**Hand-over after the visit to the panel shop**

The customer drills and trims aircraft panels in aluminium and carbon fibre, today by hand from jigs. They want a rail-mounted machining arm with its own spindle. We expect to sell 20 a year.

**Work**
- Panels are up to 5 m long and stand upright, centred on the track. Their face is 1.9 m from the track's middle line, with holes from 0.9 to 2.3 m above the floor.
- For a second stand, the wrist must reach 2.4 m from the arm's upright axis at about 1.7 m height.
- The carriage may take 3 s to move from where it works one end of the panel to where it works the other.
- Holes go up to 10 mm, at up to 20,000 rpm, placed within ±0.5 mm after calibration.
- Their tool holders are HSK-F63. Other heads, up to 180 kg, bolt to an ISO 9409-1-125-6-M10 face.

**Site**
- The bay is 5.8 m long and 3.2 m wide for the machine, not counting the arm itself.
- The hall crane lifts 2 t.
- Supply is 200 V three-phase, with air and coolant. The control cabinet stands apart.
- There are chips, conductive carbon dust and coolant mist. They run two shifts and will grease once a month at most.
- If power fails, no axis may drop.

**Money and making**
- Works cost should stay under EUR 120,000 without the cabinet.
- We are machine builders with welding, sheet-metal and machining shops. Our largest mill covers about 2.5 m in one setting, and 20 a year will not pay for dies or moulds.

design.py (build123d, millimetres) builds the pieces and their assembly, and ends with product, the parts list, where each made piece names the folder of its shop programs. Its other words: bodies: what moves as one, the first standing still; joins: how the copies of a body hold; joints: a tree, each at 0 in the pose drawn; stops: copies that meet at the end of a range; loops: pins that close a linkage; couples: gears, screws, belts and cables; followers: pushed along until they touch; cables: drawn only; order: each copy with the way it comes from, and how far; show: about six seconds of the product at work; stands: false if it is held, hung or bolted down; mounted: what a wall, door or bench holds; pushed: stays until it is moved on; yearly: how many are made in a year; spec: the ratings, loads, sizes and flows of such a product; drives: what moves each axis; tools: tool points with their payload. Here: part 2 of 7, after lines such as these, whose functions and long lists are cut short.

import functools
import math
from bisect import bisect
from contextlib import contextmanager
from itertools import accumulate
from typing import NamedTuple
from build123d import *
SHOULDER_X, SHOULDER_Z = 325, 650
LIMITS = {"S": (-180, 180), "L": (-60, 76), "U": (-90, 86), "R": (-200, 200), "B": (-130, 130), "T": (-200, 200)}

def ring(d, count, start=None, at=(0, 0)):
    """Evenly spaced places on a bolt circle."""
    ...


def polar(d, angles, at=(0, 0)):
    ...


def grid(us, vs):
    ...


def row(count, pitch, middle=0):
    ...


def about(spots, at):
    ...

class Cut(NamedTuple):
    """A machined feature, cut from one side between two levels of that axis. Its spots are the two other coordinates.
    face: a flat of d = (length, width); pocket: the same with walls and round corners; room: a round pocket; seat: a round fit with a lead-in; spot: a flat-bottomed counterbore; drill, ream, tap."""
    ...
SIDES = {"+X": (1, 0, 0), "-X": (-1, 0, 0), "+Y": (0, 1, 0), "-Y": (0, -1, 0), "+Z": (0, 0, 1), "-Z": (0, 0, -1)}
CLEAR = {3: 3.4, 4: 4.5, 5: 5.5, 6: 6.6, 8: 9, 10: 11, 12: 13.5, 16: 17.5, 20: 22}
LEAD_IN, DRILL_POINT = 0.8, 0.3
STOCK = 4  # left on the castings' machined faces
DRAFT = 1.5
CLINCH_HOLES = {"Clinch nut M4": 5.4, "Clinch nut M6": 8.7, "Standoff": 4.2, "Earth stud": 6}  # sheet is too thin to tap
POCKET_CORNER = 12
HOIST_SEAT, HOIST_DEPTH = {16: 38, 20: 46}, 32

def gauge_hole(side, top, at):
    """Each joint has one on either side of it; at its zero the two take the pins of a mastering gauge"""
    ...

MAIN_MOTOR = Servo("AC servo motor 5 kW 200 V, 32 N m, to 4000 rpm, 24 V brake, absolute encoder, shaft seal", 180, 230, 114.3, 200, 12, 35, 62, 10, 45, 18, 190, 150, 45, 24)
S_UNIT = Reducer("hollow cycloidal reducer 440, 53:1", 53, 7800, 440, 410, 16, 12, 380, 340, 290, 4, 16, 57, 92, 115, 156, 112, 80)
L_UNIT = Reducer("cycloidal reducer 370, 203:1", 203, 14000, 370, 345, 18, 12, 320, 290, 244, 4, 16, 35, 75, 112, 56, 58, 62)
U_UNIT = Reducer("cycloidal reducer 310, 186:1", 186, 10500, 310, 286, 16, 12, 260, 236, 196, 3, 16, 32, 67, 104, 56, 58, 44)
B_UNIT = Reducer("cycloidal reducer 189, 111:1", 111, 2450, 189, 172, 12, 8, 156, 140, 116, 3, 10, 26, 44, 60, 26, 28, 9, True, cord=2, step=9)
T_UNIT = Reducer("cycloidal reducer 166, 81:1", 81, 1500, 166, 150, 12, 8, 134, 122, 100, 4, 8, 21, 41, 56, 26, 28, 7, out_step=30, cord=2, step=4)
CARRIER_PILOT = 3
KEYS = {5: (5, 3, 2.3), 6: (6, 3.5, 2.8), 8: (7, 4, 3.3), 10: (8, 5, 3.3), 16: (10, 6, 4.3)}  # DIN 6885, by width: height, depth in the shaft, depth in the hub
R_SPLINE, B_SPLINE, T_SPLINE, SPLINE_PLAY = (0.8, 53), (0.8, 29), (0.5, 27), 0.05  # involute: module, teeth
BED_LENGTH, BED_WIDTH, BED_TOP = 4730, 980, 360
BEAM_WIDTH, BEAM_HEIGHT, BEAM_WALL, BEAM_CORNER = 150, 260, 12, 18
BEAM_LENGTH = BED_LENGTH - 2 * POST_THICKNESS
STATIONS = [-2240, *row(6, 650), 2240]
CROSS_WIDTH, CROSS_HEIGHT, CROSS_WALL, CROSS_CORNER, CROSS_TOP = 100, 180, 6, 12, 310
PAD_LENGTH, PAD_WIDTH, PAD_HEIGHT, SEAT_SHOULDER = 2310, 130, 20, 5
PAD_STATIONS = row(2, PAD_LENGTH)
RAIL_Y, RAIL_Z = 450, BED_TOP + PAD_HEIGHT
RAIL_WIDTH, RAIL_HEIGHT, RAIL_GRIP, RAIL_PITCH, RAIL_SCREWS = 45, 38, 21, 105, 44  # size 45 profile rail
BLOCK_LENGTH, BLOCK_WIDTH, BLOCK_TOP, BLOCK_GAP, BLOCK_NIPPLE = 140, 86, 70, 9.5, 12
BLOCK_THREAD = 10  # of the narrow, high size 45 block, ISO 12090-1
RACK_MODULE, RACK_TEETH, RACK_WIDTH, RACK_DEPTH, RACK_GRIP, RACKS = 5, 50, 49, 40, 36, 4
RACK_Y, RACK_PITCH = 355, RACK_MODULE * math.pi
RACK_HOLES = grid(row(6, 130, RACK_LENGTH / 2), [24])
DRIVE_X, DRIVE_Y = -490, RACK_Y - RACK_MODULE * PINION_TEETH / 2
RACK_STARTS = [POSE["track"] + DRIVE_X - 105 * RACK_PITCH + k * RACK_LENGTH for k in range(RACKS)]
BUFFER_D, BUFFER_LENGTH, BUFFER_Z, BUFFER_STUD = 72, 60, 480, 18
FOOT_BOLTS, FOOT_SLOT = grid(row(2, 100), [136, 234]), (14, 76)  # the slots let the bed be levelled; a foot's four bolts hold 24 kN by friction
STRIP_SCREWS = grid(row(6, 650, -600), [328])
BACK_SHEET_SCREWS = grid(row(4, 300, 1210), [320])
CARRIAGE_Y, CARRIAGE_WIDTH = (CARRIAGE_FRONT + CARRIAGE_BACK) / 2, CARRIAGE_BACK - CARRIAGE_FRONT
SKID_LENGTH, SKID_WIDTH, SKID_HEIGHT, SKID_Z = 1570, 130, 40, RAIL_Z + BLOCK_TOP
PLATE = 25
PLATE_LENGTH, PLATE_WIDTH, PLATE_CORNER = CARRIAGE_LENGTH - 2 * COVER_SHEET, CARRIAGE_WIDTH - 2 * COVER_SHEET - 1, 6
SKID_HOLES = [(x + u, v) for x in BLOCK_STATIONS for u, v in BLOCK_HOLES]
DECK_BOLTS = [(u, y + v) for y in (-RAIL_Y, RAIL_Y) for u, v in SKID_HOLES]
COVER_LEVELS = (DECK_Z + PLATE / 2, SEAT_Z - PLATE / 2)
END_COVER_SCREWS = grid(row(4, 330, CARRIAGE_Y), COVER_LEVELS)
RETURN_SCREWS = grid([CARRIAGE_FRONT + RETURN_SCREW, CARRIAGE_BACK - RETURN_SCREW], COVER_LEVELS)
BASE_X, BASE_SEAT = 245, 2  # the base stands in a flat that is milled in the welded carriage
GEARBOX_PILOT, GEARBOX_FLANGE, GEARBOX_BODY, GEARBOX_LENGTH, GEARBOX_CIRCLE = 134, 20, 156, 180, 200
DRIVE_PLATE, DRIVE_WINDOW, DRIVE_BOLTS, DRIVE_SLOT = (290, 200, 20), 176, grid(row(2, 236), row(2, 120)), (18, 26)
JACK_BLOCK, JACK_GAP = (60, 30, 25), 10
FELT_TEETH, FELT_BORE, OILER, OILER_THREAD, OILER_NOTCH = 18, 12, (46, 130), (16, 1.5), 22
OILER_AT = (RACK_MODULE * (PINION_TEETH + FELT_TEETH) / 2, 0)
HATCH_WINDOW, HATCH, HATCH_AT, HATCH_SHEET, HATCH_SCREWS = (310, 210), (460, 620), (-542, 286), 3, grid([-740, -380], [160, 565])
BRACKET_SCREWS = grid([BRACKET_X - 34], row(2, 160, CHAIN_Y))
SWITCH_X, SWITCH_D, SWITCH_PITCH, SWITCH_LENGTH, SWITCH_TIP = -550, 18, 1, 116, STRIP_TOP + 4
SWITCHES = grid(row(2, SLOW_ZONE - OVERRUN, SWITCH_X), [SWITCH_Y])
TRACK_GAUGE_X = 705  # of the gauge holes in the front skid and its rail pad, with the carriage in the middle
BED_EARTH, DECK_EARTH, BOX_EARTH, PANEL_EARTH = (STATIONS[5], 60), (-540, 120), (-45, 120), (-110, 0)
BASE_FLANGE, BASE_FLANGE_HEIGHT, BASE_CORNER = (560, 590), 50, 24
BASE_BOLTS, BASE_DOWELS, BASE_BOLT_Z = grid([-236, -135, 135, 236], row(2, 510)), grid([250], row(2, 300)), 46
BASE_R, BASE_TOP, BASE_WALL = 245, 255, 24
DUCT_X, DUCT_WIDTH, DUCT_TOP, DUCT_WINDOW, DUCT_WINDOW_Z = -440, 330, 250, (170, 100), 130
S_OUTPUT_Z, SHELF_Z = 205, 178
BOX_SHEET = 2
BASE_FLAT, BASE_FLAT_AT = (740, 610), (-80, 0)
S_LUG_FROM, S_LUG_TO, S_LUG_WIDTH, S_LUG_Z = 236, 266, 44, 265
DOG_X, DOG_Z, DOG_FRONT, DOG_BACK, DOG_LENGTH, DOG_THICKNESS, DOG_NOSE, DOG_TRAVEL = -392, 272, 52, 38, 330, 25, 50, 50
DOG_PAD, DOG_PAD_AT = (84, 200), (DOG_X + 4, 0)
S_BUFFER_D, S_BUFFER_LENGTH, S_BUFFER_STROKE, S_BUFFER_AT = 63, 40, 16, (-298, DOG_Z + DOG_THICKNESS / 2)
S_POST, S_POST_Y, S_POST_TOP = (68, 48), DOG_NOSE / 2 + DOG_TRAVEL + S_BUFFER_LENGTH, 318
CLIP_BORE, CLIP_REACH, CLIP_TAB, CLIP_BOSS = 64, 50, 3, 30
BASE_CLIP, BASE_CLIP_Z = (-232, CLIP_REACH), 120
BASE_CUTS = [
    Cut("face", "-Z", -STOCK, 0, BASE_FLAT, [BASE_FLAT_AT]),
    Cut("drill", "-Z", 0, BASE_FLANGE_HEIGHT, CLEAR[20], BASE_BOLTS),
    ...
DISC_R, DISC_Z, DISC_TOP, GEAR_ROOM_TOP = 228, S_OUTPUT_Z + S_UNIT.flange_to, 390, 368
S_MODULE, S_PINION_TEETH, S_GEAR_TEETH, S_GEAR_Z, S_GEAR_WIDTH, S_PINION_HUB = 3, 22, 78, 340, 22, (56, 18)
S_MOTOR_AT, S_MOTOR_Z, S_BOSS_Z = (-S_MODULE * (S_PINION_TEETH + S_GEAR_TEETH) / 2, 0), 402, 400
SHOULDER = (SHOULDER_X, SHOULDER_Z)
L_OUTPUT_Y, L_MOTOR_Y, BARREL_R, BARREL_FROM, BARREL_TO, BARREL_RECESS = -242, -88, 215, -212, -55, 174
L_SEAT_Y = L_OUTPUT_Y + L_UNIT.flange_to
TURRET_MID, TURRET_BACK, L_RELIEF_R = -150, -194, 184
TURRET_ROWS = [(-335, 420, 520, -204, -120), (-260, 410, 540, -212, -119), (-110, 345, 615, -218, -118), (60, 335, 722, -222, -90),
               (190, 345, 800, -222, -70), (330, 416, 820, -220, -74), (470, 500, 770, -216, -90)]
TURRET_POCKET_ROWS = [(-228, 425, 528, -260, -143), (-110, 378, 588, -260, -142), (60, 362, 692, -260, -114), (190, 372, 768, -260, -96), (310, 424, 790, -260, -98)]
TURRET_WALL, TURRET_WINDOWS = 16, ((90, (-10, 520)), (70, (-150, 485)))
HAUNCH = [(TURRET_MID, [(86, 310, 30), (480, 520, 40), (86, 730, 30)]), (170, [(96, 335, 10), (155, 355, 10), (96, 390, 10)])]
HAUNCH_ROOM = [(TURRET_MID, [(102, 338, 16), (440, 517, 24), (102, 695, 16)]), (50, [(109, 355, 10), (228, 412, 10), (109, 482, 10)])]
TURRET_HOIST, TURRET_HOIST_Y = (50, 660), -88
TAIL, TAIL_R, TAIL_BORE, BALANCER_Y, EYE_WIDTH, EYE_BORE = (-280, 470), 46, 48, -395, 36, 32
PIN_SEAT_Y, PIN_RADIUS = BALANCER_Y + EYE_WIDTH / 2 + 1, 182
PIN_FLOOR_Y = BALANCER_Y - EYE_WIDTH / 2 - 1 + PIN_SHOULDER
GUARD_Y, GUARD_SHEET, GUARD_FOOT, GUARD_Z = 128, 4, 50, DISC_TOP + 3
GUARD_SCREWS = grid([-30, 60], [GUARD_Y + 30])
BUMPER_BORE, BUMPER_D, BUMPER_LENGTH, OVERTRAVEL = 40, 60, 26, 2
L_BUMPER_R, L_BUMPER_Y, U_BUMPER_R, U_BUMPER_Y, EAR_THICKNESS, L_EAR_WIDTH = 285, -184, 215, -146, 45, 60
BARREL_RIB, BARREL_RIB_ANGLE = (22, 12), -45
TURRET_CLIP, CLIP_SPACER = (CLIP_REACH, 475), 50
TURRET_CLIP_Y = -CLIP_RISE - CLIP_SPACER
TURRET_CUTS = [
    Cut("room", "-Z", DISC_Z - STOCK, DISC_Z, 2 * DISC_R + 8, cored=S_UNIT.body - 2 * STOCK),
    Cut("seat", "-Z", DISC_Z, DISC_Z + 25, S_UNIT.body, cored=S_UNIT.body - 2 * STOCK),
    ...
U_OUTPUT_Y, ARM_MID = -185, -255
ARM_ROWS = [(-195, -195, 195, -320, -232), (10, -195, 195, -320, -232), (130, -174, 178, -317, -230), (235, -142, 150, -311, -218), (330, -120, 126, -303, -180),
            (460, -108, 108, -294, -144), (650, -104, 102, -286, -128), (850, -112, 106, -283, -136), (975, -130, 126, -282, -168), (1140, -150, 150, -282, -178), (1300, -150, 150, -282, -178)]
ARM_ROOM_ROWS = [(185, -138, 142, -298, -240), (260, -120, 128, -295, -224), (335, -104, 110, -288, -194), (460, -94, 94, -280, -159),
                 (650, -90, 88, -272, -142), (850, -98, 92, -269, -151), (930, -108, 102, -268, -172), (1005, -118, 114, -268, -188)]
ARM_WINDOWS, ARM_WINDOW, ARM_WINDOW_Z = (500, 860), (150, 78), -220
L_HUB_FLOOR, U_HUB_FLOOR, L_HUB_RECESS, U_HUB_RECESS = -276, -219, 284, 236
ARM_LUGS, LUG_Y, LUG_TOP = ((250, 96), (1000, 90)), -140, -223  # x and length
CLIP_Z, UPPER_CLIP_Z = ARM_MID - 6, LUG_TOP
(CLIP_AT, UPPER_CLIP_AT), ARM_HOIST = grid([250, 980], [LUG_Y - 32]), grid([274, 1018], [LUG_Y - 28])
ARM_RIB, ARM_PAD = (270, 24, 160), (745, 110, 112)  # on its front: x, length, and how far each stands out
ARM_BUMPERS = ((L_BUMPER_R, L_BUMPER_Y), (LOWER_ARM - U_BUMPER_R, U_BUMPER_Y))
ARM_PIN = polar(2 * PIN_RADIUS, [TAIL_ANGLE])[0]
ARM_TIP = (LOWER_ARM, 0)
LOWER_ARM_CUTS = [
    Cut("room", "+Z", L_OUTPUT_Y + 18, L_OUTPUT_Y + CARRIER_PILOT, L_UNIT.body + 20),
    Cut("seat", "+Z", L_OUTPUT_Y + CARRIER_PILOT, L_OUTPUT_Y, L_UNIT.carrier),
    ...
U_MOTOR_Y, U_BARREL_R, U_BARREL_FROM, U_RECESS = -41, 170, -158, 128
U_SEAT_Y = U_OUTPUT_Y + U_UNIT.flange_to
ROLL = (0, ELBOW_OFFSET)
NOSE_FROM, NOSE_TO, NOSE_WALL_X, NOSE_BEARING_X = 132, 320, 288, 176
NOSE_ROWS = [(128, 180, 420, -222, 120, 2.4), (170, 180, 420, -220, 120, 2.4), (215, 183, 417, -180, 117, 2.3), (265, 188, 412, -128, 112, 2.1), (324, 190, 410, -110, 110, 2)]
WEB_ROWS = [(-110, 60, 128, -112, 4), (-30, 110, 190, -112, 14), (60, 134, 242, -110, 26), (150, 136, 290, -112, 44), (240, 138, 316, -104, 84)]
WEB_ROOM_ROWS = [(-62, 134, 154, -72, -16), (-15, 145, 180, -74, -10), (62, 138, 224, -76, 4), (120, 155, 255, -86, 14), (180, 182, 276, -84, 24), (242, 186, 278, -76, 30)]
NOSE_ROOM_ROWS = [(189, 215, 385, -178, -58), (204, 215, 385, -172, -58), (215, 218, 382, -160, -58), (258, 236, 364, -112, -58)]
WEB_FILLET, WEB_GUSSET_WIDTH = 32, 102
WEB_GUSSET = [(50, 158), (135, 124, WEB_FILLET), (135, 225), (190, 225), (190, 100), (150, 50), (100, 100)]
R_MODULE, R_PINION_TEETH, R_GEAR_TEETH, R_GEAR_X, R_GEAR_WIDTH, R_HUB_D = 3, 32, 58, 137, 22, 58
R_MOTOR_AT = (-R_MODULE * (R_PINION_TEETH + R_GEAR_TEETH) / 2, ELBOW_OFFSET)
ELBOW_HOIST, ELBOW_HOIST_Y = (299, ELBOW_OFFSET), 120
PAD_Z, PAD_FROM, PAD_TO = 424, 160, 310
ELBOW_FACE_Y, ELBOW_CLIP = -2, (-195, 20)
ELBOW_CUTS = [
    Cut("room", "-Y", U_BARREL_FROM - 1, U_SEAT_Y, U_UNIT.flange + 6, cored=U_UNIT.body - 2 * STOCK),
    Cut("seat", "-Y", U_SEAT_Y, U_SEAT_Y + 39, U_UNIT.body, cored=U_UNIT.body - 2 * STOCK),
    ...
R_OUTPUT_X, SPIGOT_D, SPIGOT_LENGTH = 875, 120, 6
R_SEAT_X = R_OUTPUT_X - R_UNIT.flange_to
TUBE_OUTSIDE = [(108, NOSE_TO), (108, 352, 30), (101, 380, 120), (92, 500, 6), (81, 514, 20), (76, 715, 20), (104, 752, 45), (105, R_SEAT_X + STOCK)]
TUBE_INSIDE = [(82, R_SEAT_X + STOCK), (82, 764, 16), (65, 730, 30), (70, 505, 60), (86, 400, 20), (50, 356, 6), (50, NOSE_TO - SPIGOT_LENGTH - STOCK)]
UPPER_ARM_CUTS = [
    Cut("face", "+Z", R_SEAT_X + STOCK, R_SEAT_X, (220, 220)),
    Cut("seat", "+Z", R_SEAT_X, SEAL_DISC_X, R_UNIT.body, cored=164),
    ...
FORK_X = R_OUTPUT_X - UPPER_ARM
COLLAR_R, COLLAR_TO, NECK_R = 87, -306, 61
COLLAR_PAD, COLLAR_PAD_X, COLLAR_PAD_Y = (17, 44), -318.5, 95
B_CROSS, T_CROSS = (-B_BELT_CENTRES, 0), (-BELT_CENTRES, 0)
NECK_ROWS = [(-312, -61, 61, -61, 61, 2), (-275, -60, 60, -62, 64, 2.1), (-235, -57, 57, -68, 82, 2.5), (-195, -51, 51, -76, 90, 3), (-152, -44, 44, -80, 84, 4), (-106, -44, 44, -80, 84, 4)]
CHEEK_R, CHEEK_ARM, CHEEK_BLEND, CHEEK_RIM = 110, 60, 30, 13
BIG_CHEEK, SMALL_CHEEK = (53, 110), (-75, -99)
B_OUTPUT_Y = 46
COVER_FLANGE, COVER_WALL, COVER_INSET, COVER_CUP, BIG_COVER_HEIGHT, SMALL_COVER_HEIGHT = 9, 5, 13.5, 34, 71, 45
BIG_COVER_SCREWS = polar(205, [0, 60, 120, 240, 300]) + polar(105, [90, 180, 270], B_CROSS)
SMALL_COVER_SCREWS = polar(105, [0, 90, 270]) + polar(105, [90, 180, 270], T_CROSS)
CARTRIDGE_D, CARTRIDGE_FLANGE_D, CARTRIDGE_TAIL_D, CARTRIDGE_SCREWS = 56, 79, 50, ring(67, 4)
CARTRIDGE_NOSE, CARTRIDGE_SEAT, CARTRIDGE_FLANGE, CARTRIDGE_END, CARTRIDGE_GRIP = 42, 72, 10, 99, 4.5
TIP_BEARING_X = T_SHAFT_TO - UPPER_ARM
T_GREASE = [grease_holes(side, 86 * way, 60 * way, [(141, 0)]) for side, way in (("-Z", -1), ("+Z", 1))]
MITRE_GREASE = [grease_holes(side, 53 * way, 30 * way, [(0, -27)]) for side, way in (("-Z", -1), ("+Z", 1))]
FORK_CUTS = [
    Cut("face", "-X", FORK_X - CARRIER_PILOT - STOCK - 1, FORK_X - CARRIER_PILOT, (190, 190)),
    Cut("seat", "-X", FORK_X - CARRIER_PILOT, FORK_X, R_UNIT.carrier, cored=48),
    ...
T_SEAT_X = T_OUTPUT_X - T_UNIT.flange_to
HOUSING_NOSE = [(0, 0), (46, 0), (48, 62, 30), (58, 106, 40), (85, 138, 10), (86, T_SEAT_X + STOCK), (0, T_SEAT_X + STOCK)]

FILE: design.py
HOUSING_BARREL = [(0, -CARTRIDGE_SEAT - STOCK), (46, -CARTRIDGE_SEAT - STOCK), (52, -20, 40), (74.5, 14, 14), (74.5, B_OUTPUT_Y + CARRIER_PILOT + STOCK), (0, B_OUTPUT_Y + CARRIER_PILOT + STOCK)]
HOUSING_CUTS = [
    Cut("face", "+X", T_SEAT_X + STOCK + 1, T_SEAT_X, (180, 180)),
    Cut("seat", "+X", T_SEAT_X, T_SEAT_X - 17, T_UNIT.pilot, cored=122),
    Cut("room", "+X", 126, CARTRIDGE_SEAT, CARTRIDGE_FLANGE_D + 3, cored=48),
    Cut("seat", "+X", CARTRIDGE_SEAT, 14, CARTRIDGE_D, cored=48),
    Cut("tap", "+X", T_SEAT_X, T_SEAT_X - 18, 8, T_UNIT.holes()),
    Cut("tap", "+X", CARTRIDGE_SEAT, CARTRIDGE_SEAT - 12, 5, CARTRIDGE_SCREWS),
    Cut("room", "+Y", 74, B_OUTPUT_Y + CARRIER_PILOT, 2 * CHEEK_R + 8, cored=48),
    Cut("seat", "+Y", B_OUTPUT_Y + CARRIER_PILOT, B_OUTPUT_Y, B_UNIT.carrier, cored=48),
    Cut("tap", "+Y", B_OUTPUT_Y, B_OUTPUT_Y - 20, 10, B_UNIT.out_holes()),
    Cut("room", "-Y", -CARTRIDGE_SEAT - STOCK - 1, -CARTRIDGE_SEAT, 104, cored=48),
    Cut("seat", "-Y", -CARTRIDGE_SEAT, -14, CARTRIDGE_D, cored=48),
    Cut("tap", "-Y", -CARTRIDGE_SEAT, -CARTRIDGE_SEAT + 12, 5, CARTRIDGE_SCREWS),
    *T_GREASE,
    *MITRE_GREASE,
    gauge_hole("+Z", 75, (0, 32)),
    gauge_hole("-Y", -86, (152, 0)),
]

# ---------------------------------------------------------------- head: z out of the flange, x along the spindle

HEAD_FROM, HEAD_TO, HEAD_WIDTH, HEAD_THICKNESS, HEAD_CORNER, HEAD_SPIGOT = -171, 226, 206, 40, 8, 7
HEAD_CLAMP_X, HEAD_GRIP, HEAD_SPARE_X = -114, 20, (20, 200)
ANGLE_SHEET, ANGLE_BACK, ANGLE_WIDTH, ANGLE_HEIGHT = 3, 26, 80, 88
SPINDLE_SCREWS, SPINDLE_DOWELS, PILOT_SEAT = grid([-110, 110, 145], row(2, 116)), [(-80, 58), (80, -58)], 12
SPINDLE_Z, SPINDLE_FROM, SPINDLE_SEAM, SPINDLE_TO = 120, -135, -120, 156
SPINDLE_SECTION = [(-80, -80), (80, -80), (80, 46), (14, 86), (-14, 86), (-80, 46)]
SPINDLE_REAR, SPINDLE_NOSE, SPINDLE_SHAFT, SPINDLE_BORE = (128, -196), (104, 214), 56, 124
CHUCK_D, CHUCK_TO, NUT_D, NUT_TO, CUTTER_D, CUTTER_TIP = 63, 262, 50, 304, 10, 378
SPINDLE_SOCKET, SPINDLE_PORTS = (-22, -32), [(42, 8), (38, -20)]
PORT_THREAD = (12, 1.5)
MANIFOLD, MANIFOLD_PORTS, MANIFOLD_SCREWS = (40, -140, 4, 48), (-124, -98), grid([-72, -12], [HEAD_THICKNESS / 2])
VALVE, VALVE_AT, VALVE_SCREWS = (30, 72, 34), (-42, HEAD_THICKNESS / 2), grid(row(2, 20), [0])

# ---------------------------------------------------------------- boards

BOARD_THICKNESS, STANDOFF = 1.6, 10
BATTERY_BOARD, BATTERY_BOARD_HOLES, BATTERY_BOARD_AT = (56, 130), grid(row(2, 46), row(2, 120)), (88, 0)
HEAD_BOARD, HEAD_BOARD_HOLES, HEAD_BOARD_AT = (120, 80), grid(row(2, 110), row(2, 70)), (0, 0)
BATTERY_SOCKETS = dict(zip(("lamp", "supply", "encoders", "battery"), grid([-14], row(4, 26))))
HEAD_SOCKETS = dict(zip(("supply", "signals", "head", "service"), grid(row(2, 92), row(2, 32))))
SOCKET_HEIGHT = 7


# ================================================================ modelling helpers

UP, DOWN = (Align.CENTER, Align.CENTER, Align.MIN), (Align.CENTER, Align.CENTER, Align.MAX)


def point(side, level, at=(0, 0)):
    u, v = at
    return Vector({"X": (level, u, v), "Y": (u, level, v), "Z": (u, v, level)}[side[1]])


def facing(side, level=0, at=(0, 0)):
    """A place on a face whose z points out to that side."""
    return Plane(point(side, level, at), x_dir=(0, 1, 0) if side[1] == "X" else (1, 0, 0), z_dir=SIDES[side]).location


def outline(points, plane=Plane.XY):
    """A closed sketch through points; a third number rounds that corner or, if negative, chamfers it."""
    with BuildSketch(plane) as sketch:
        corners = [p[:2] for p in points]
        turning = sum(a[0] * b[1] - a[1] * b[0] for a, b in zip(corners, corners[1:] + corners[:1]))
        Polygon(*(corners if turning > 0 else corners[::-1]), align=None)
        for u, v, size in (p for p in points if len(p) > 2):
            corner = sketch.vertices().sort_by_distance((u, v))[0]
            if size > 0:
                fillet(corner, size)
            else:
                chamfer(corner, -size)
    return sketch.sketch


def oblong(length, width, corner, at=(0, 0)):
    return [(at[0] + u * length / 2, at[1] + v * width / 2, *[corner] * bool(corner)) for u, v in ((-1, -1), (1, -1), (1, 1), (-1, 1))]


def profile(points, at=Location()):
    """Half the section of a round piece, as (radius, height)."""
    return outline(points, Plane(at * Plane.XZ.location))


def turned(points, at=Location(), mode=Mode.ADD):
    """Adds a round body about the z of a place."""
    revolve(profile(points, at), Axis(Plane(at).origin, Plane(at).z_dir), mode=mode)


def rod(d, z0, z1, mode=Mode.ADD):
    """Adds a cylinder between two heights, at the current places."""
    add(Solid.make_cylinder(d / 2, abs(z1 - z0), Plane.XY.offset(min(z0, z1))), mode=mode)


def bore(d, z0, z1, spots=((0, 0),)):
    with Locations(*spots):
        rod(d, z0, z1, Mode.SUBTRACT)


def machine(cuts):
    """Takes the machined features off the piece that is being built."""
    for cut in cuts:
        depth = abs(cut.top - cut.floor)
        with BuildPart(mode=Mode.PRIVATE) as tool:
            if cut.kind == "face":
                Box(*cut.d, depth, align=DOWN)
            elif cut.kind == "pocket":
                extrude(outline(oblong(*cut.d, POCKET_CORNER)), -depth)
            elif cut.kind == "seat":
                r = cut.d / 2
                turned([(0, 1), (r + LEAD_IN + 1, 1), (r, -LEAD_IN), (r, -depth), (0, -depth)])
            elif cut.kind == "spigot":
                r = cut.cored / 2
                turned([(r - LEAD_IN - 1, 1), (cut.d / 2, 1), (cut.d / 2, -depth), (r, -depth), (r, -LEAD_IN)])
            elif cut.pointed:
                turned([(0, 0), (cut.d / 2, 0), (cut.d / 2, -depth), (0, -depth - DRILL_POINT * cut.d)])
            else:
                rod(cut.d, -depth, 0)
            if cut.kind == "tap":
                rod(cut.tap_drill, -depth - 3 * cut.pitch, 0)
        with Locations(*[facing(cut.side, cut.top, at) for at in cut.spots]):
            add(tool.part, mode=Mode.SUBTRACT)


def threads(cuts):
    return [{"male": False, "d": c.d, "pitch": c.pitch, "from": tuple(point(c.side, c.top, at)), "to": tuple(point(c.side, c.floor, at))}
            for c in cuts if c.kind == "tap" for at in c.spots]


def folded(points, thickness, plane):
    """The section of a bent sheet: it lies to the left of the points, and its inside radius is its thickness."""
    turns = [(b[0] - a[0]) * (c[1] - b[1]) - (b[1] - a[1]) * (c[0] - b[0]) for a, b, c in zip(points, points[1:], points[2:])]
    normals = [Vector(a[1] - b[1], b[0] - a[0]).normalized() for a, b in zip(points, points[1:])]
    shifts = [normals[0], *((m + n) / (1 + m.dot(n)) for m, n in zip(normals, normals[1:])), normals[-1]]
    inner = [(p[0] + thickness * s.X, p[1] + thickness * s.Y) for p, s in zip(points, shifts)]
    near = [(*p, thickness * (2 if t > 0 else 1)) for p, t in zip(points[1:], turns)]
    far = [(*p, thickness * (1 if t > 0 else 2)) for p, t in zip(inner[1:], turns)]
    return outline([points[0], *near, points[-1], inner[-1], *far[::-1], inner[0]], plane)


def tray(length, width, height):
    """Adds a sheet floor on z = 0 with four walls folded up; the sealant in its corners is left off"""
    for span, run, plane in ((length, width, Plane.XZ), (width, length, Plane.YZ)):
        section = folded([(-span / 2, height), (-span / 2, 0), (span / 2, 0), (span / 2, height)], BOX_SHEET, plane)
        extrude(section, run / 2 - 2 * BOX_SHEET, both=True)


def half_tooth(module, teeth, backlash, r):
    """The angle from an involute tooth's middle to its flank, at a radius."""
    pitch, pressure = module * teeth / 2, math.radians(20)
    involute = lambda a: math.tan(a) - a
    return (math.pi * module / 2 - backlash) / (2 * pitch) + involute(pressure) - involute(math.acos(min(1, pitch * math.cos(pressure) / r)))


def flank(module, teeth, backlash):
    """One flank of an involute tooth, from root to tip, as (radius, angle from the tooth's middle)."""
    pitch = module * teeth / 2
    base, root, tip = pitch * math.cos(math.radians(20)), pitch - 1.25 * module, pitch + module
    start = max(base, root)
    return [(r, half_tooth(module, teeth, backlash, r)) for r in [root] * (root < base) + [start + (tip - start) * k / 4 for k in range(5)]]


def spline_hole(module, teeth):
    """The corners of a splined bore, its first gap on +x."""
    side = [(r, half_tooth(module, teeth, -SPLINE_PLAY, r)) for r in (module * (teeth / 2 + k) for k in (-1, 0, 1.1))]
    gap = [(r, -a) for r, a in side] + side[::-1]
    return [polar(2 * r, [360 * k / teeth + math.degrees(a)])[0] for k in range(teeth) for r, a in gap]


def spline_bore(spline, z0, z1):
    extrude(outline(spline_hole(*spline), Plane.XY.offset(z0)), z1 - z0, mode=Mode.SUBTRACT)


def tip_radius(module, teeth):
    return module * (teeth + 2) / 2


def tooth_gaps(module, teeth, z0, z1):
    """Cuts spur teeth or a spline into a blank."""
    with BuildPart(mode=Mode.PRIVATE) as gaps:
        rod(2 * tip_radius(module, teeth) + 2, z0, z1)
        extrude(gear_outline(module, teeth, z0), z1 - z0, mode=Mode.SUBTRACT)
    add(gaps.part, mode=Mode.SUBTRACT)


def gear_outline(module, teeth, z=0, backlash=None):
    """Spur teeth, the first on +x."""
    side = flank(module, teeth, backlash or 0.06 * module)
    place = lambda r, a: (r * math.cos(a), r * math.sin(a))
    with BuildSketch(Plane.XY.offset(z)) as sketch:
        with BuildLine():
            for k in range(teeth):
                middle, step = 2 * math.pi * k / teeth, 2 * math.pi / teeth
                rising, falling = [place(r, middle - a) for r, a in side], [place(r, middle + a) for r, a in side[::-1]]
                Spline(rising[-5:])
                Line(rising[-1], falling[0])
                Spline(falling[:5])
                if len(side) > 5:
                    Line(rising[:2])
                    Line(falling[-2:])
                Line(falling[-1], place(side[0][0], middle + step - side[0][1]))
        make_face()
    return sketch.sketch


def keyway(d, z0, z1, width):
    """Cuts a keyway on +x through a hub's bore."""
    with Locations((0, 0, z0)):
        Box(d / 2 + KEYS[width][2], width, z1 - z0, align=(Align.MIN, Align.CENTER, Align.MIN), mode=Mode.SUBTRACT)


def fitted_key(d, z, width, length):
    """Adds the key of a bought shaft, on +x."""
    height, depth, _ = KEYS[width]
    extrude(key_outline(d / 2 - depth, z, width, length), height)


def key_outline(x, z, width, length):
    with BuildSketch(Plane.YZ.offset(x)) as sketch:
        with Locations((0, z)):
            SlotOverall(length, width, rotation=90)
    return sketch.sketch


def keyhole(big, small, at, plane):
    """The outline of a wrist cheek: a round end about the B axis, and an arm to its cross shaft."""
    with BuildSketch(plane) as sketch:
        with Locations((at[0] / 2, 0)):
            SlotCenterToCenter(-at[0], 2 * small)
        if big > small:
            Circle(big)
            fillet([v for v in sketch.vertices() if abs(math.hypot(v.X, v.Y) - big) < 0.01 and abs(abs(v.Y) - small) < 0.01], CHEEK_BLEND + CHEEK_R - big)
    return sketch.sketch


def ears(limits, bumper_r, root, y, widths):
    """Adds the two ears of a joint, about the current place's y; limits are the bumper's angles from +z toward +x, and widths run from y toward -y and +y."""
    for limit, way in zip(sorted(limits), (-1, 1)):
        plane = Plane(Rot(0, limit + way * OVERTRAVEL, 0) * Pos(0, y, 0) * Plane.XZ.location)
        near, tip = BUMPER_D / 2, bumper_r + BUMPER_D / 2
        ear = outline([(way * near, root), (way * (near + EAR_THICKNESS + 20), root - 40), (way * (near + EAR_THICKNESS), tip, 16), (way * near, tip, 8)], plane)
        for width, toward in zip(widths, (-1, 1)):
            if width:
                extrude(ear, width, dir=(0, toward, 0), taper=DRAFT)


def section(x, y0, y1, z0, z1, n, mid, slope):
    """The outline across X at x: y0 to y1 wide at height mid, z0 to z1 high. n: 2 an ellipse, 6 nearly square. Both halves lean in from mid by slope, the draft."""
    y, half, edges = (y0 + y1) / 2, (y1 - y0) / 2, []
    for high in (z1 - mid, z0 - mid):
        lean = min(slope * abs(high), 0.6 * half)
        turns = [k * math.pi / 400 for k in range(401)]
        rise = [abs(math.sin(t)) ** (2 / n) if 0 < k < 400 else 0 for k, t in enumerate(turns)]
        fine = [Vector(x, y + (half - lean * r) * math.copysign(abs(math.cos(t)) ** (2 / n), math.cos(t)), mid + high * r) for t, r in zip(turns, rise)]
        run = [0, *accumulate((b - a).length for a, b in zip(fine, fine[1:]))]
        spots = [(bisect(run, s := run[-1] * k / 12) - 1, s) for k in range(1, 12)]
        points = [fine[0], *(fine[i] + (fine[i + 1] - fine[i]) * ((s - run[i]) / (run[i + 1] - run[i])) for i, s in spots), fine[-1]]
        ways = [Vector(0, -lean, way * high).normalized() * (run[-1] / 12) for way in (1, -1)]
        edges.append(Edge.make_spline(points, ways, parameters=list(range(13)), scale=False))
    return Wire(edges)


def rounded(s, depth, how):
    """Rows that close the end s over depth: a "dome", a barrel about "z", or "flat" with an edge of that radius."""
    x, y0, y1, z0, z1, n, mid = s
    y, out = (y0 + y1) / 2, []
    for f in (0.12, 0.2, 0.3, 0.4, 0.5, 0.6, 0.7, 0.8, 0.87, 0.93, 0.97, 0.99, 1):
        fy, fz = {"dome": (f, f), "z": (f, 1 - (1 - f) ** 4 * 1.3), "flat": (1, 1)}[how]
        edge = abs(depth) * (1 - f) * (how == "flat")
        out.append((x + depth * (1 - math.sqrt(1 - f * f)), y + (y0 - y) * fy + edge, y + (y1 - y) * fy - edge, mid + (z0 - mid) * fz + edge, mid + (z1 - mid) * fz - edge, n, mid))
    return out


def even(rows):
    """Rows at even steps, on curves that pass through the given ones and never overshoot them."""
    steps = [math.hypot(b[0] - a[0], max(abs(v - u) for u, v in zip(a[1:5], b[1:5]))) for a, b in zip(rows, rows[1:])]
    rates = [[(v - u) / h for u, v in zip(a, b)] for a, b, h in zip(rows, rows[1:], steps)]
    slopes = [rates[0], *([2 * p * q / (p + q) if p * q > 0 else 0 for p, q in zip(a, b)] for a, b in zip(rates, rates[1:])), rates[-1]]
    out, count = [], min(max(round(sum(steps) / 20), 14), 48)
    for i in range(count):
        s, k = i * sum(steps) / (count - 1), 0
        while k < len(steps) - 1 and s > steps[k]:
            s, k = s - steps[k], k + 1
        t, h = s / steps[k], steps[k]
        out.append([(1 + 2 * t) * (1 - t) ** 2 * a + t * (1 - t) ** 2 * h * p + t * t * (3 - 2 * t) * b + t * t * (t - 1) * h * q
                    for a, b, p, q in zip(rows[k], rows[k + 1], slopes[k], slopes[k + 1])])
    return out


def sculpted(rows, mid, n=3, start=None, end=None, at=Plane.XY):
    """A smooth solid along X through rows (x, y0, y1, z0, z1, n), widest at z = mid; start and end are (depth, how) of a closed end."""
    rows = [(*r[:5], r[5] if len(r) > 5 else n, mid) for r in rows]
    if start:
        rows = rounded(rows[0], start[0], start[1]) + rows[1:]
    if end:
        rows = rows[:-1] + rounded(rows[-1], -end[0], end[1])[::-1]
    rows = even(rows)
    near = [(rows[max(k - 1, 0)], rows[min(k + 1, len(rows) - 1)]) for k in range(len(rows))]
    steep = [min(math.hypot(1, max(abs(b[1] - a[1]), abs(b[2] - a[2])) / (b[0] - a[0])), 4) for a, b in near]
    return Solid.make_loft([at * section(*r, math.tan(math.radians(DRAFT)) * s) for r, s in zip(rows, steep)])


def sideways(rows, mid, **shape):
    """The same for rows (x, z0, z1, y0, y1) of a casting that is drawn along y."""
    return sculpted([(r[0], -r[2], -r[1], *r[3:]) for r in rows], mid, at=Plane(facing("+Y")), **shape)


# ================================================================ castings of the arm

@functools.cache
def base_body():
    with BuildPart() as body:
        with BuildSketch(Plane.XY.offset(-STOCK)):
            RectangleRounded(*BASE_FLANGE, BASE_CORNER)
        extrude(amount=BASE_FLANGE_HEIGHT + STOCK, taper=DRAFT)
        fillet(body.edges().group_by(Axis.Z)[-1], 4)
        turned([(0, 0), (BASE_R + 10, 0), (BASE_R + 10, BASE_FLANGE_HEIGHT - 1), (BASE_R, BASE_FLANGE_HEIGHT + 10, 12), (BASE_R - 7, BASE_TOP + STOCK), (0, BASE_TOP + STOCK)])
        with BuildPart() as duct:
            with BuildSketch(Plane.XY.offset(-STOCK)):
                with Locations((DUCT_X - 20, 0)):
                    RectangleRounded(345, DUCT_WIDTH + 10, 12, align=(Align.MIN, Align.CENTER))
            extrude(amount=DUCT_TOP + STOCK, taper=1.2)
            fillet(duct.edges().group_by(Axis.Z)[-1], 6)
            split(bisect_by=Plane.YZ.offset(DUCT_X))
        extrude(outline(oblong(*DOG_PAD, 12, DOG_PAD_AT), Plane.XY.offset(DUCT_TOP - 1)), DOG_Z + STOCK - DUCT_TOP + 1, taper=4)
        for at in grid(S_BUFFER_AT[:1], row(2, 2 * (S_POST_Y - STOCK) + S_POST[1])):
            extrude(outline(oblong(*S_POST, 6, at), Plane.XY.offset(DUCT_TOP - 1)), S_POST_TOP - DUCT_TOP + 1, taper=DRAFT)
    return body.part


@functools.cache
def base_rooms():
    """The open underside, the cable duct with its window, and the well for the reducer"""
    inside, well = BASE_R - BASE_WALL, S_UNIT.flange / 2 + 2
    with BuildPart() as rooms:
        turned([(0, -40), (inside, -40), (inside - 6, SHELF_Z - STOCK, 20), (45, SHELF_Z - STOCK), (45, S_OUTPUT_Z + CARRIER_PILOT),
                (well - 2, S_OUTPUT_Z + CARRIER_PILOT, 6), (well, BASE_TOP + 40), (0, BASE_TOP + 40)])
        half = DUCT_WIDTH / 2 - BASE_WALL
        extrude(outline([(-half, -40), (half, -40), (half - 4, DUCT_TOP - BASE_WALL, 20), (4 - half, DUCT_TOP - BASE_WALL, 20)], Plane.YZ.offset(DUCT_X + BASE_WALL)), 165)
        extrude(outline([(-110, -40), (110, -40), (106, 165, 20), (-106, 165, 20)], Plane.YZ.offset(-BASE_R - 20)), 120)
        with BuildSketch(Plane.YZ.offset(DUCT_X - 40)):
            with Locations((0, DUCT_WINDOW_Z)):
                RectangleRounded(*DUCT_WINDOW, 25)
        extrude(amount=80)
        turned([(0, BASE_CLIP_Z), (CLIP_BOSS / 2 - 4, BASE_CLIP_Z), (CLIP_BOSS / 2 - 2, SHELF_Z), (0, SHELF_Z)], Pos(*BASE_CLIP), Mode.SUBTRACT)
    return rooms.part


@functools.cache
def make_base():
    with BuildPart() as base:
        add(base_body())
        add(base_rooms(), mode=Mode.SUBTRACT)
        machine(BASE_CUTS)
    return base.part


def haunch(sections):
    loft([outline(corners, Plane.XZ.offset(-y)) for y, corners in sections], ruled=True)


@functools.cache
def turret_body():
    with BuildPart() as body:
        add(sideways(TURRET_ROWS, TURRET_MID, n=4, start=(50, "z"), end=(30, "flat")))
        split(bisect_by=Plane(facing("+Y", TURRET_BACK)))
        turned([(0, DISC_Z - STOCK), (DISC_R, DISC_Z - STOCK), (DISC_R - 2, DISC_TOP - 32, 30), (DISC_R - 36, DISC_TOP, 30), (0, DISC_TOP)])
        turned([(0, DISC_TOP - 10), (82, DISC_TOP - 10), (80, S_BOSS_Z), (0, S_BOSS_Z)])
        with BuildSketch(Plane.XY.offset(DISC_Z + 22)):
            with Locations(S_MOTOR_AT):
                RectangleRounded(MAIN_MOTOR.square - 6, MAIN_MOTOR.square - 6, 16)
        extrude(amount=S_MOTOR_Z + STOCK - DISC_Z - 22, taper=DRAFT)
        with Locations(*GUARD_SCREWS):
            rod(36, DISC_TOP - 10, GUARD_Z + STOCK)
        haunch(HAUNCH)
        turned([(0, TURRET_MID), (22, TURRET_MID), (20, TURRET_HOIST_Y + STOCK), (0, TURRET_HOIST_Y + STOCK)], facing("+Y", 0, TURRET_HOIST))
        # barrel of the L axis
        turned([(0, BARREL_FROM), (BARREL_R - 3, BARREL_FROM, 6), (BARREL_R, TURRET_MID), (BARREL_R - 4, BARREL_TO, 16), (0, BARREL_TO)], facing("+Y", 0, SHOULDER))
        with BuildPart(mode=Mode.PRIVATE) as stops:
            ears(LIMITS["L"], L_BUMPER_R, BARREL_R - 20, TURRET_MID, [L_EAR_WIDTH / 2 + 2, L_EAR_WIDTH / 2 - 2])
            rib = Plane(Rot(0, BARREL_RIB_ANGLE, 0) * Pos(0, TURRET_MID, 0) * Plane.XZ.location)
            extrude(outline(oblong(BARREL_RIB[0], 2 * BARREL_RIB[1], 3, (0, BARREL_R)), rib), BARREL_TO - TURRET_MID - 16, dir=(0, 1, 0), taper=DRAFT)
        with Locations((SHOULDER_X, 0, SHOULDER_Z)):
            add(stops.part)
        # lug of the S stop, and boss for the harness clip
        lug = [(S_LUG_FROM, S_LUG_Z), (S_LUG_TO, S_LUG_Z), (S_LUG_TO, DISC_Z + 30, 20), (DISC_R - 16, DISC_Z + 66), (DISC_R - 16, DISC_Z + 2), (S_LUG_FROM, DISC_Z + 2)]
        extrude(outline(lug, Plane.XZ), S_LUG_WIDTH / 2, both=True)
        turned([(0, TURRET_MID + 40), (CLIP_BOSS / 2 + 1, TURRET_MID + 40), (CLIP_BOSS / 2, TURRET_CLIP_Y), (0, TURRET_CLIP_Y)], facing("+Y", 0, TURRET_CLIP))
        # horn for the balancer
        turned([(0, PIN_SEAT_Y - STOCK), (TAIL_R - 8, PIN_SEAT_Y - STOCK), (TAIL_R - 4, -300), (TAIL_R - 1, -170), (0, -170)], facing("+Y", 0, TAIL))
    return body.part


@functools.cache
def turret_rooms():
    """The hollows of the upright, the haunch and the horn, the gear room of the S axis, and the grease room and motor recess of the L axis"""
    s_room, l_room, floor = S_UNIT.body / 2 - STOCK, L_UNIT.body / 2 - STOCK, L_MOTOR_Y - 24
    with BuildPart() as rooms:
        add(sideways(TURRET_POCKET_ROWS, -190, n=5, start=(24, "z")))
        split(bisect_by=Plane(facing("+Y", TURRET_BACK + TURRET_WALL)))
        for d, at in TURRET_WINDOWS:
            with Locations(facing("+Y", TURRET_BACK, at)):
                rod(d, -40, TURRET_WALL + 1)
        haunch(HAUNCH_ROOM)
        with Locations(facing("+Y", 0, TURRET_HOIST)):
            rod(HOIST_SEAT[20], TURRET_BACK, TURRET_HOIST_Y, Mode.SUBTRACT)
        turned([(0, -300), (BARREL_R - 12, -300), (BARREL_R - 8, -60), (BARREL_R - 20, 0), (BARREL_R - 20, 80), (0, 80)], facing("+Y", 0, SHOULDER), Mode.SUBTRACT)
        turned([(0, DISC_Z), (DISC_R - 5, DISC_Z), (DISC_R - 7, DISC_TOP - 3, 56), (0, DISC_TOP - 3)], mode=Mode.SUBTRACT)
        turned([(0, PIN_FLOOR_Y + 4), (8, PIN_FLOOR_Y + 4), (8.5, PIN_FLOOR_Y + 38), (TAIL_BORE / 2 - 4, PIN_FLOOR_Y + 42, 6), (TAIL_BORE / 2, -100), (0, -100)], facing("+Y", 0, TAIL))
        turned([(0, DISC_Z - 40), (s_room, DISC_Z - 40), (s_room, GEAR_ROOM_TOP - STOCK, 20), (48, GEAR_ROOM_TOP - STOCK), (48, S_MOTOR_Z + 30), (0, S_MOTOR_Z + 30)])
        with Locations(S_MOTOR_AT):
            rod(96, S_GEAR_Z - 10, S_MOTOR_Z + 30)
        turned([(0, BARREL_FROM - 40), (L_UNIT.flange / 2, BARREL_FROM - 40), (L_UNIT.flange / 2, L_SEAT_Y - STOCK), (l_room, L_SEAT_Y - STOCK), (l_room, floor - 22),
                (L_RELIEF_R, floor - 22, 8), (L_RELIEF_R, floor, 8), (52, floor), (52, L_MOTOR_Y + STOCK), (BARREL_RECESS - 4, L_MOTOR_Y + STOCK, 16), (BARREL_RECESS + 2, BARREL_TO + 100), (0, BARREL_TO + 100)], facing("+Y", 0, SHOULDER))
    return rooms.part


@functools.cache
def make_turret():
    with BuildPart() as turret:
        add(turret_body())
        add(turret_rooms(), mode=Mode.SUBTRACT)
        machine(TURRET_CUTS)
    return turret.part


@functools.cache
def lower_arm_body():
    with BuildPart() as body:
        add(sculpted(ARM_ROWS, ARM_MID, n=4.5, start=(ARM_ROWS[0][2], "z"), end=(ARM_ROWS[-1][2], "z")))
        # lands for the two reducers, and the recesses for their screws
        for at, unit, face, floor, recess in (((0, 0), L_UNIT, L_OUTPUT_Y, L_HUB_FLOOR, L_HUB_RECESS), (ARM_TIP, U_UNIT, U_OUTPUT_Y, U_HUB_FLOOR, U_HUB_RECESS)):
            land = unit.body / 2 + 4
            turned([(0, ARM_MID), (land + 4, ARM_MID), (land, face + 12), (0, face + 12)], Pos(*at))
            turned([(0, floor - STOCK), (recess / 2 - 2, floor - STOCK, 4), (recess / 2 + 1, -345), (0, -345)], Pos(*at), Mode.SUBTRACT)
        # boss for the balancer's pin
        turned([(0, PIN_SEAT_Y - STOCK), (30, PIN_SEAT_Y - STOCK), (36, ARM_MID), (34, ARM_MID + 6), (0, ARM_MID + 6)], Pos(*ARM_PIN))
        # lugs for the harness clips and the hoist rings
        for x, length in ARM_LUGS:
            lug = outline(oblong(length, 110, 16, (x, LUG_Y)), Plane.XY.offset(ARM_MID))
            extrude(lug, LUG_TOP - ARM_MID, taper=4)
            extrude(lug, -3, taper=4)
        # rib and pad on its front
        for (x, length, out), height in ((ARM_RIB, 30), (ARM_PAD, 40)):
            extrude(outline(oblong(length, 44, 4, (x, out - 22)), Plane.XY.offset(ARM_MID)), height, both=True, taper=DRAFT)
        # posts of the two bumpers
        for x, z in ARM_BUMPERS:
            post = BUMPER_BORE / 2 + STOCK
            turned([(0, z - 36), (BUMPER_D / 2 + 1, z - 36), (BUMPER_D / 2, z + 2), (post + 1, z + 2), (post, z + BUMPER_LENGTH), (0, z + BUMPER_LENGTH)], Pos(x, 0))
        turned([(0, CLIP_Z - STOCK), (13, CLIP_Z - STOCK), (15, ARM_MID), (0, ARM_MID)], Pos(*CLIP_AT))
    return body.part

@functools.cache
def lower_arm_rooms():
    """The hollow that carries the harness, with its two windows in the arm's back"""
    with BuildPart() as rooms:
        add(sculpted(ARM_ROOM_ROWS, -250, n=4, start=(20, "flat"), end=(20, "flat")))
        with BuildSketch(Plane.XZ.offset(40)):
            with Locations(*[(x, ARM_WINDOW_Z) for x in ARM_WINDOWS]):
                SlotOverall(*ARM_WINDOW)
        extrude(amount=150)
    return rooms.part


@functools.cache
def make_lower_arm():
    with BuildPart() as arm:
        add(lower_arm_body())
        add(lower_arm_rooms(), mode=Mode.SUBTRACT)
        machine(LOWER_ARM_CUTS)
    return arm.part


WEB_PLANE = Plane((0, 0, 0), x_dir=(0, 0, 1), z_dir=(0, 1, 0))


@functools.cache
def elbow_body():
    with BuildPart() as body:
        add(sideways(NOSE_ROWS, 0))
        add(sculpted(WEB_ROWS, -20, n=3.5, at=WEB_PLANE))
        turned([(0, U_BARREL_FROM), (U_BARREL_R - 4, U_BARREL_FROM, 4), (U_BARREL_R, ELBOW_FACE_Y, 12), (0, ELBOW_FACE_Y)], facing("+Y"))
        extrude(outline(WEB_GUSSET, Plane.XZ.offset(-ELBOW_FACE_Y)), WEB_GUSSET_WIDTH, taper=DRAFT)
        for side in ("-Y", "+Y"):
            turned([(0, ELBOW_HOIST_Y - 20), (19, ELBOW_HOIST_Y - 20), (17, ELBOW_HOIST_Y + STOCK), (0, ELBOW_HOIST_Y + STOCK)], facing(side, 0, ELBOW_HOIST))
        # ears of the U stop, and lug for the harness clip
        ears([180 - limit for limit in LIMITS["U"]], U_BUMPER_R, U_BARREL_R - 12, ELBOW_FACE_Y - 14, [ELBOW_FACE_Y - 14 - U_BUMPER_Y - 2, 0])
        extrude(outline(oblong(90, 40, 14, (ELBOW_CLIP[0] + 29, ELBOW_CLIP[1])), Plane.XZ.offset(-ELBOW_FACE_Y)), 26, taper=DRAFT)
        with BuildSketch(Plane.XY.offset(PAD_Z + STOCK)):
            with Locations(((PAD_FROM + PAD_TO) / 2, 0)):
                RectangleRounded(PAD_TO - PAD_FROM, 96, 12)
        extrude(amount=-40)
    return body.part


@functools.cache
def elbow_rooms():
    """The grease room and motor recess of the U axis, the gear room round the boss of the R tube's bearing, and the hollow of the web"""
    u_room, floor, gear = U_UNIT.body / 2 - STOCK, U_MOTOR_Y - 24, R_MODULE * (R_GEAR_TEETH + 2) / 2 + 4
    with BuildPart() as rooms:
        turned([(0, U_BARREL_FROM - 40), (U_UNIT.flange / 2 - 1, U_BARREL_FROM - 40), (U_UNIT.flange / 2 - 1, U_SEAT_Y - STOCK), (u_room, U_SEAT_Y - STOCK), (u_room, floor, 6), (52, floor),
                (52, U_MOTOR_Y + STOCK), (U_RECESS - 2, U_MOTOR_Y + STOCK, 6), (U_RECESS, 70), (0, 70)], facing("+Y"))
        turned([(0, NOSE_FROM - 40), (gear, NOSE_FROM - 40), (gear, 215), (gear - 3, NOSE_WALL_X - STOCK, 4), (54, NOSE_WALL_X - STOCK, 8), (52, NOSE_BEARING_X - STOCK),
                (28, NOSE_BEARING_X - STOCK), (28, NOSE_TO + 40), (0, NOSE_TO + 40)], facing("+X", 0, ROLL))
        turned([(0, NOSE_FROM - 40), (56, NOSE_FROM - 40), (56, R_GEAR_X + R_GEAR_WIDTH + 10, 16), (0, R_GEAR_X + R_GEAR_WIDTH + 10)], facing("+X", 0, R_MOTOR_AT))
        add(sideways(NOSE_ROOM_ROWS, -85, start=(8, "flat"), end=(8, "flat")))
        add(sculpted(WEB_ROOM_ROWS, -20, n=3.5, start=(8, "flat"), at=WEB_PLANE))
    return rooms.part


@functools.cache
def make_elbow_housing():
    with BuildPart() as housing:
        add(elbow_body())
        add(elbow_rooms(), mode=Mode.SUBTRACT)
        machine(ELBOW_CUTS)
    return housing.part


@functools.cache
def upper_arm_body():
    start = NOSE_TO - SPIGOT_LENGTH - STOCK
    with BuildPart() as body:
        turned([(0, start), (TUBE_OUTSIDE[0][0], start), *TUBE_OUTSIDE[1:], (0, R_SEAT_X + STOCK)])
    return body.part


@functools.cache
def upper_arm_rooms():
    (first, top), (last, bottom) = TUBE_INSIDE[0], TUBE_INSIDE[-1]
    with BuildPart() as rooms:
        turned([(0, top + 40), (first, top + 40), *TUBE_INSIDE[1:-1], (last, bottom - 40), (0, bottom - 40)])
    return rooms.part


@functools.cache
def make_upper_arm():
    with BuildPart() as arm:
        add(upper_arm_body())
        add(upper_arm_rooms(), mode=Mode.SUBTRACT)
        machine(UPPER_ARM_CUTS)
    return arm.part


@functools.cache
def fork_body():
    start = FORK_X - CARRIER_PILOT - STOCK
    with BuildPart() as body:
        add(sideways(NECK_ROWS, 0, end=(44, "z")))
        turned([(0, start), (COLLAR_R, start), (COLLAR_R, COLLAR_TO - 6, 8), (NECK_R + 3, COLLAR_TO, 3), (NECK_R - 6, COLLAR_TO + 12), (0, COLLAR_TO + 12)], facing("+X"))
        for side in ("-Y", "+Y"):
            extrude(outline(oblong(*COLLAR_PAD, 4), Plane(facing(side, SIDES[side][1] * (COLLAR_R - 8), (COLLAR_PAD_X, 0)))), COLLAR_PAD_Y - COLLAR_R + 8, taper=4)
        extrude(keyhole(CHEEK_R, CHEEK_ARM, B_CROSS, Plane(facing("+Y", BIG_CHEEK[0]))), BIG_CHEEK[1] - BIG_CHEEK[0] + STOCK, taper=1.2)
        extrude(keyhole(0, CHEEK_ARM, T_CROSS, Plane(facing("-Y", SMALL_CHEEK[0]))), SMALL_CHEEK[0] - SMALL_CHEEK[1] + STOCK, taper=1.2)
        turned([(0, 50), (47, 50), (52, 62), (53, -SMALL_CHEEK[0] + 2), (0, -SMALL_CHEEK[0] + 2)], facing("-Y", 0, T_CROSS))
    return body.part


@functools.cache
def fork_rooms():
    """The gear room in the neck, the belt room in the big cheek and the cored bores"""
    with BuildPart() as rooms:
        turned([(0, FORK_X - 40), (24, FORK_X - 40), (24, FORK_X + 40), (31, FORK_X + 47), (31, TIP_BEARING_X - 9, 4), (14.5, TIP_BEARING_X - 9), (10, TIP_BEARING_X - 4.5), (0, TIP_BEARING_X - 4.5)], facing("+X"))
        extrude(keyhole(CHEEK_R - CHEEK_RIM - 6, CHEEK_ARM - CHEEK_RIM - 6, B_CROSS, Plane(facing("+Y", CARTRIDGE_SEAT + STOCK))), 70)
        for side, at, d, start in (("+Y", (0, 0), B_UNIT.body - 2 * STOCK, 30), ("+Y", B_CROSS, 48, 10), ("-Y", (0, 0), 72, 50), ("-Y", T_CROSS, 46, 10)):
            with Locations(facing(side, 0, at)):
                rod(d, start, 140)
    return rooms.part


@functools.cache
def make_wrist_fork():
    with BuildPart() as fork:
        add(fork_body())
        add(fork_rooms(), mode=Mode.SUBTRACT)
        machine(FORK_CUTS)
    return fork.part


@functools.cache
def wrist_housing_body():
    with BuildPart() as body:
        turned(HOUSING_BARREL, facing("+Y"))
        turned(HOUSING_NOSE, facing("+X"))
    return body.part


@functools.cache
def wrist_housing_rooms():
    """The room of the second pair of mitre gears and of the T reducer's input"""
    with BuildPart() as rooms:
        turned([(0, -110), (24, -110), (24, -40), (32, -32), (32, 30), (24, 38), (24, 90), (0, 90)], facing("+Y"))
        turned([(0, 0), (23, 0), (24, 76), (37, 76), (37, 118), (48, 124), (61, 136), (61, T_SEAT_X + 40), (0, T_SEAT_X + 40)], facing("+X"))
    return rooms.part


@functools.cache
def make_wrist_housing():
    with BuildPart() as housing:
        add(wrist_housing_body())
        add(wrist_housing_rooms(), mode=Mode.SUBTRACT)
        machine(HOUSING_CUTS)
    return housing.part


def cover_cuts(at, screws):
    return [Cut("face", "-Z", -2, 0, (2 * CHEEK_R - at[0], 2 * CHEEK_R + 10), [(at[0] / 2 + 20, 0)]), Cut("drill", "-Z", 0, COVER_FLANGE, CLEAR[5], screws),
            Cut("spot", "+Z", COVER_FLANGE + 1, COVER_FLANGE - 2, 10, screws)]


def cover_outline(big, at, inset, z):
    return keyhole(max(big - inset, 0), CHEEK_ARM - inset, at, Plane.XY.offset(z))


def cover_cup(big, at, height, inset, less, edge):
    """Adds a hump over the belt and, on the big cover, a lower cup over the reducer; inset and less are taken off its sides and its height."""
    with BuildPart(mode=Mode.PRIVATE) as cup:
        extrude(cover_outline(0, at, inset, -2), height - less + 2, taper=DRAFT)
        fillet(cup.edges().group_by(Axis.Z)[-1], edge)
        if big:
            turned([(0, -2), (big - inset, -2), (big - inset - 1, COVER_CUP - less, edge), (0, COVER_CUP - less)])
    add(cup.part)


@functools.cache
def cover_body(big, at, height):
    """A belt cover: a cup with round shoulders on a flange."""
    with BuildPart() as cover:
        cover_cup(big, at, height, COVER_INSET - 1, 0, 10)
        extrude(cover_outline(big, at, 1, -2), COVER_FLANGE + 2, taper=3)
    return cover.part


@functools.cache
def cover_room(big, at, height):
    with BuildPart() as room:
        cover_cup(big, at, height, COVER_INSET + COVER_WALL - 1, COVER_WALL, 4)
    return room.part


BIG_COVER, SMALL_COVER = (CHEEK_R, B_CROSS, BIG_COVER_HEIGHT), (0, T_CROSS, SMALL_COVER_HEIGHT)
BIG_COVER_CUTS, SMALL_COVER_CUTS = cover_cuts(B_CROSS, BIG_COVER_SCREWS), cover_cuts(T_CROSS, SMALL_COVER_SCREWS)


@functools.cache
def make_big_cover():
    with BuildPart() as cover:
        add(cover_body(*BIG_COVER))
        add(cover_room(*BIG_COVER), mode=Mode.SUBTRACT)
        machine(BIG_COVER_CUTS)
    return cover.part


@functools.cache
def make_small_cover():
    with BuildPart() as cover:
        add(cover_body(*SMALL_COVER))
        add(cover_room(*SMALL_COVER), mode=Mode.SUBTRACT)
        machine(SMALL_COVER_CUTS)
    return cover.part


# ================================================================ bed and carriage

def bar(length, width, height, cuts=(), wall=0, corner=0):
    """A length of flat bar or hollow section along x, standing on z = 0."""
    with BuildPart() as piece:
        with BuildSketch(Plane.YZ):
            with Locations((0, height / 2)):
                if wall:
                    RectangleRounded(width, height, corner)
                    RectangleRounded(width - 2 * wall, height - 2 * wall, corner - wall, mode=Mode.SUBTRACT)
                else:
                    Rectangle(width, height)
        extrude(amount=length / 2, both=True)
        machine(cuts)
    return piece.part


def plate(points, thickness, holes=(), windows=(), cuts=()):
    """A flat piece on z = 0: its outline, round holes as (d, places), windows as outlines, and what is drilled afterwards."""
    with BuildPart() as piece:
        extrude(outline(points), thickness)
        for d, spots in holes:
            bore(d, 0, thickness, spots)
        for window in windows:
            extrude(outline(window), thickness, mode=Mode.SUBTRACT)
        machine(cuts)
    return piece.part


def clinched(name, side, level, thickness, spots):
    """Holes for self-clinching parts, drilled from the side where their threads are used."""
    return Cut("drill", side, level, level - thickness * sum(SIDES[side]), CLINCH_HOLES[name], spots)


def wall_taps(side, d, spots):
    """Tapped holes through one wall of a beam, at heights above the floor."""
    out = SIDES[side][1] * BEAM_WIDTH / 2
    return Cut("tap", side, out, out - SIDES[side][1] * BEAM_WALL, d, about(spots, (0, BEAM_HEIGHT - BED_TOP)))


BEAM_BOLTS = [(x + u, z) for x in STATIONS for u, z in FOOT_BOLTS]
FRONT_BEAM_CUTS = [wall_taps("-Y", 12, BEAM_BOLTS), wall_taps("+Y", 6, STRIP_SCREWS)]
REAR_BEAM_CUTS = [wall_taps("+Y", 12, BEAM_BOLTS), wall_taps("+Y", 6, BACK_SHEET_SCREWS)]
CROSS_CUTS = [Cut("tap", "+Z", CROSS_HEIGHT, CROSS_HEIGHT - CROSS_WALL, 6, grid(row(2, 120), [0]))]
PAD_Y = BED_WIDTH / 2 - 10 - PAD_WIDTH / 2
RACK_SCREWS = [(x + u, RACK_Y + v) for x in RACK_STARTS for u, v in RACK_HOLES]
RAIL_TAPS = Cut("tap", "+Z", PAD_HEIGHT, 0, 12, grid(row(RAIL_SCREWS // 2, RAIL_PITCH), [RAIL_Y - PAD_Y]))
RAIL_PAD_CUTS = [RAIL_TAPS, gauge_hole("+Y", PAD_WIDTH / 2, (PAD_STATIONS[1] - TRACK_GAUGE_X, PAD_HEIGHT / 2))]
RACK_PAD_CUTS, RIGHT_PAD_CUTS = ([RAIL_TAPS, Cut("tap", "+Z", PAD_HEIGHT, 0, 12, [at for at in about(RACK_SCREWS, (-x, -PAD_Y)) if abs(at[0]) < PAD_LENGTH / 2])] for x in PAD_STATIONS)
# The milled seats, as (from y, to y)
RAIL_PAD_SEATS = [(-PAD_WIDTH / 2, PAD_WIDTH / 2)]
RACK_PAD_SEATS = [(-PAD_WIDTH / 2, RACK_Y + RACK_DEPTH - PAD_Y), (RAIL_Y - RAIL_WIDTH / 2 - PAD_Y, PAD_WIDTH / 2)]
SKID_SEAT = (-SKID_WIDTH / 2, BLOCK_WIDTH / 2)
BUFFER_AT = (0, BUFFER_Z)
POST_CUTS = [Cut("tap", "-Z", 0, BUFFER_STUD + 4, 12, [BUFFER_AT])]
SKID_CUTS = [Cut("drill", "+Z", SKID_HEIGHT, 0, CLEAR[BLOCK_THREAD], SKID_HOLES), gauge_hole("-Y", -SKID_WIDTH / 2, (TRACK_GAUGE_X, SKID_HEIGHT / 2))]
PLATE_EDGE_CUTS = [Cut("tap", side, SIDES[side][0] * PLATE_LENGTH / 2, SIDES[side][0] * (PLATE_LENGTH / 2 - 14), 6, [(y, PLATE / 2) for y, z in END_COVER_SCREWS + RETURN_SCREWS if z == COVER_LEVELS[0]])
                   for side in ("-X", "+X")]
DRIVE_AT = (DRIVE_X, DRIVE_Y)
GEARBOX_HOLES = ring(GEARBOX_CIRCLE, 4)
DRIVE_PLATE_CUTS = [Cut("drill", "+Z", DRIVE_PLATE[2], 0, CLEAR[12], GEARBOX_HOLES), Cut("tap", "+Y", DRIVE_PLATE[1] / 2, DRIVE_PLATE[1] / 2 - 21, 10, [(0, DRIVE_PLATE[2] / 2)]),
                    Cut("tap", "+Z", DRIVE_PLATE[2], 0, OILER_THREAD[0], [OILER_AT], fine=OILER_THREAD[1])]
JACK_CUTS = [Cut("drill", "+Y", JACK_BLOCK[1] / 2, -JACK_BLOCK[1] / 2, CLEAR[10], [(0, DRIVE_PLATE[2] / 2)])]
DECK_CUTS = [*PLATE_EDGE_CUTS, Cut("drill", "+Z", PLATE, 0, CLEAR[BLOCK_THREAD], DECK_BOLTS), Cut("tap", "+Z", PLATE, 0, 16, about(DRIVE_BOLTS, DRIVE_AT)),
             Cut("tap", "+Z", PLATE, 0, 8, BRACKET_SCREWS), Cut("tap", "+Z", PLATE, 0, SWITCH_D, SWITCHES, fine=SWITCH_PITCH), Cut("tap", "+Z", PLATE, PLATE - 14, 6, [DECK_EARTH])]
TOP_PLATE_CUTS = [*PLATE_EDGE_CUTS, Cut("tap", "+Z", PLATE, 0, 20, about(BASE_BOLTS, (BASE_X, 0))), Cut("ream", "+Z", PLATE, 0, 16, about(BASE_DOWELS, (BASE_X, 0))),
                  Cut("tap", "+Z", PLATE, PLATE - 12, 6, HATCH_SCREWS)]
BASE_POCKET = Cut("pocket", "+Z", PLATE, PLATE - BASE_SEAT, BASE_FLAT, about([BASE_FLAT_AT], (BASE_X, 0)))
CARRIAGE_OUTLINE = oblong(PLATE_LENGTH, PLATE_WIDTH, PLATE_CORNER, (0, CARRIAGE_Y))


@functools.cache
def make_front_beam():
    return bar(BEAM_LENGTH, BEAM_WIDTH, BEAM_HEIGHT, FRONT_BEAM_CUTS, BEAM_WALL, BEAM_CORNER)
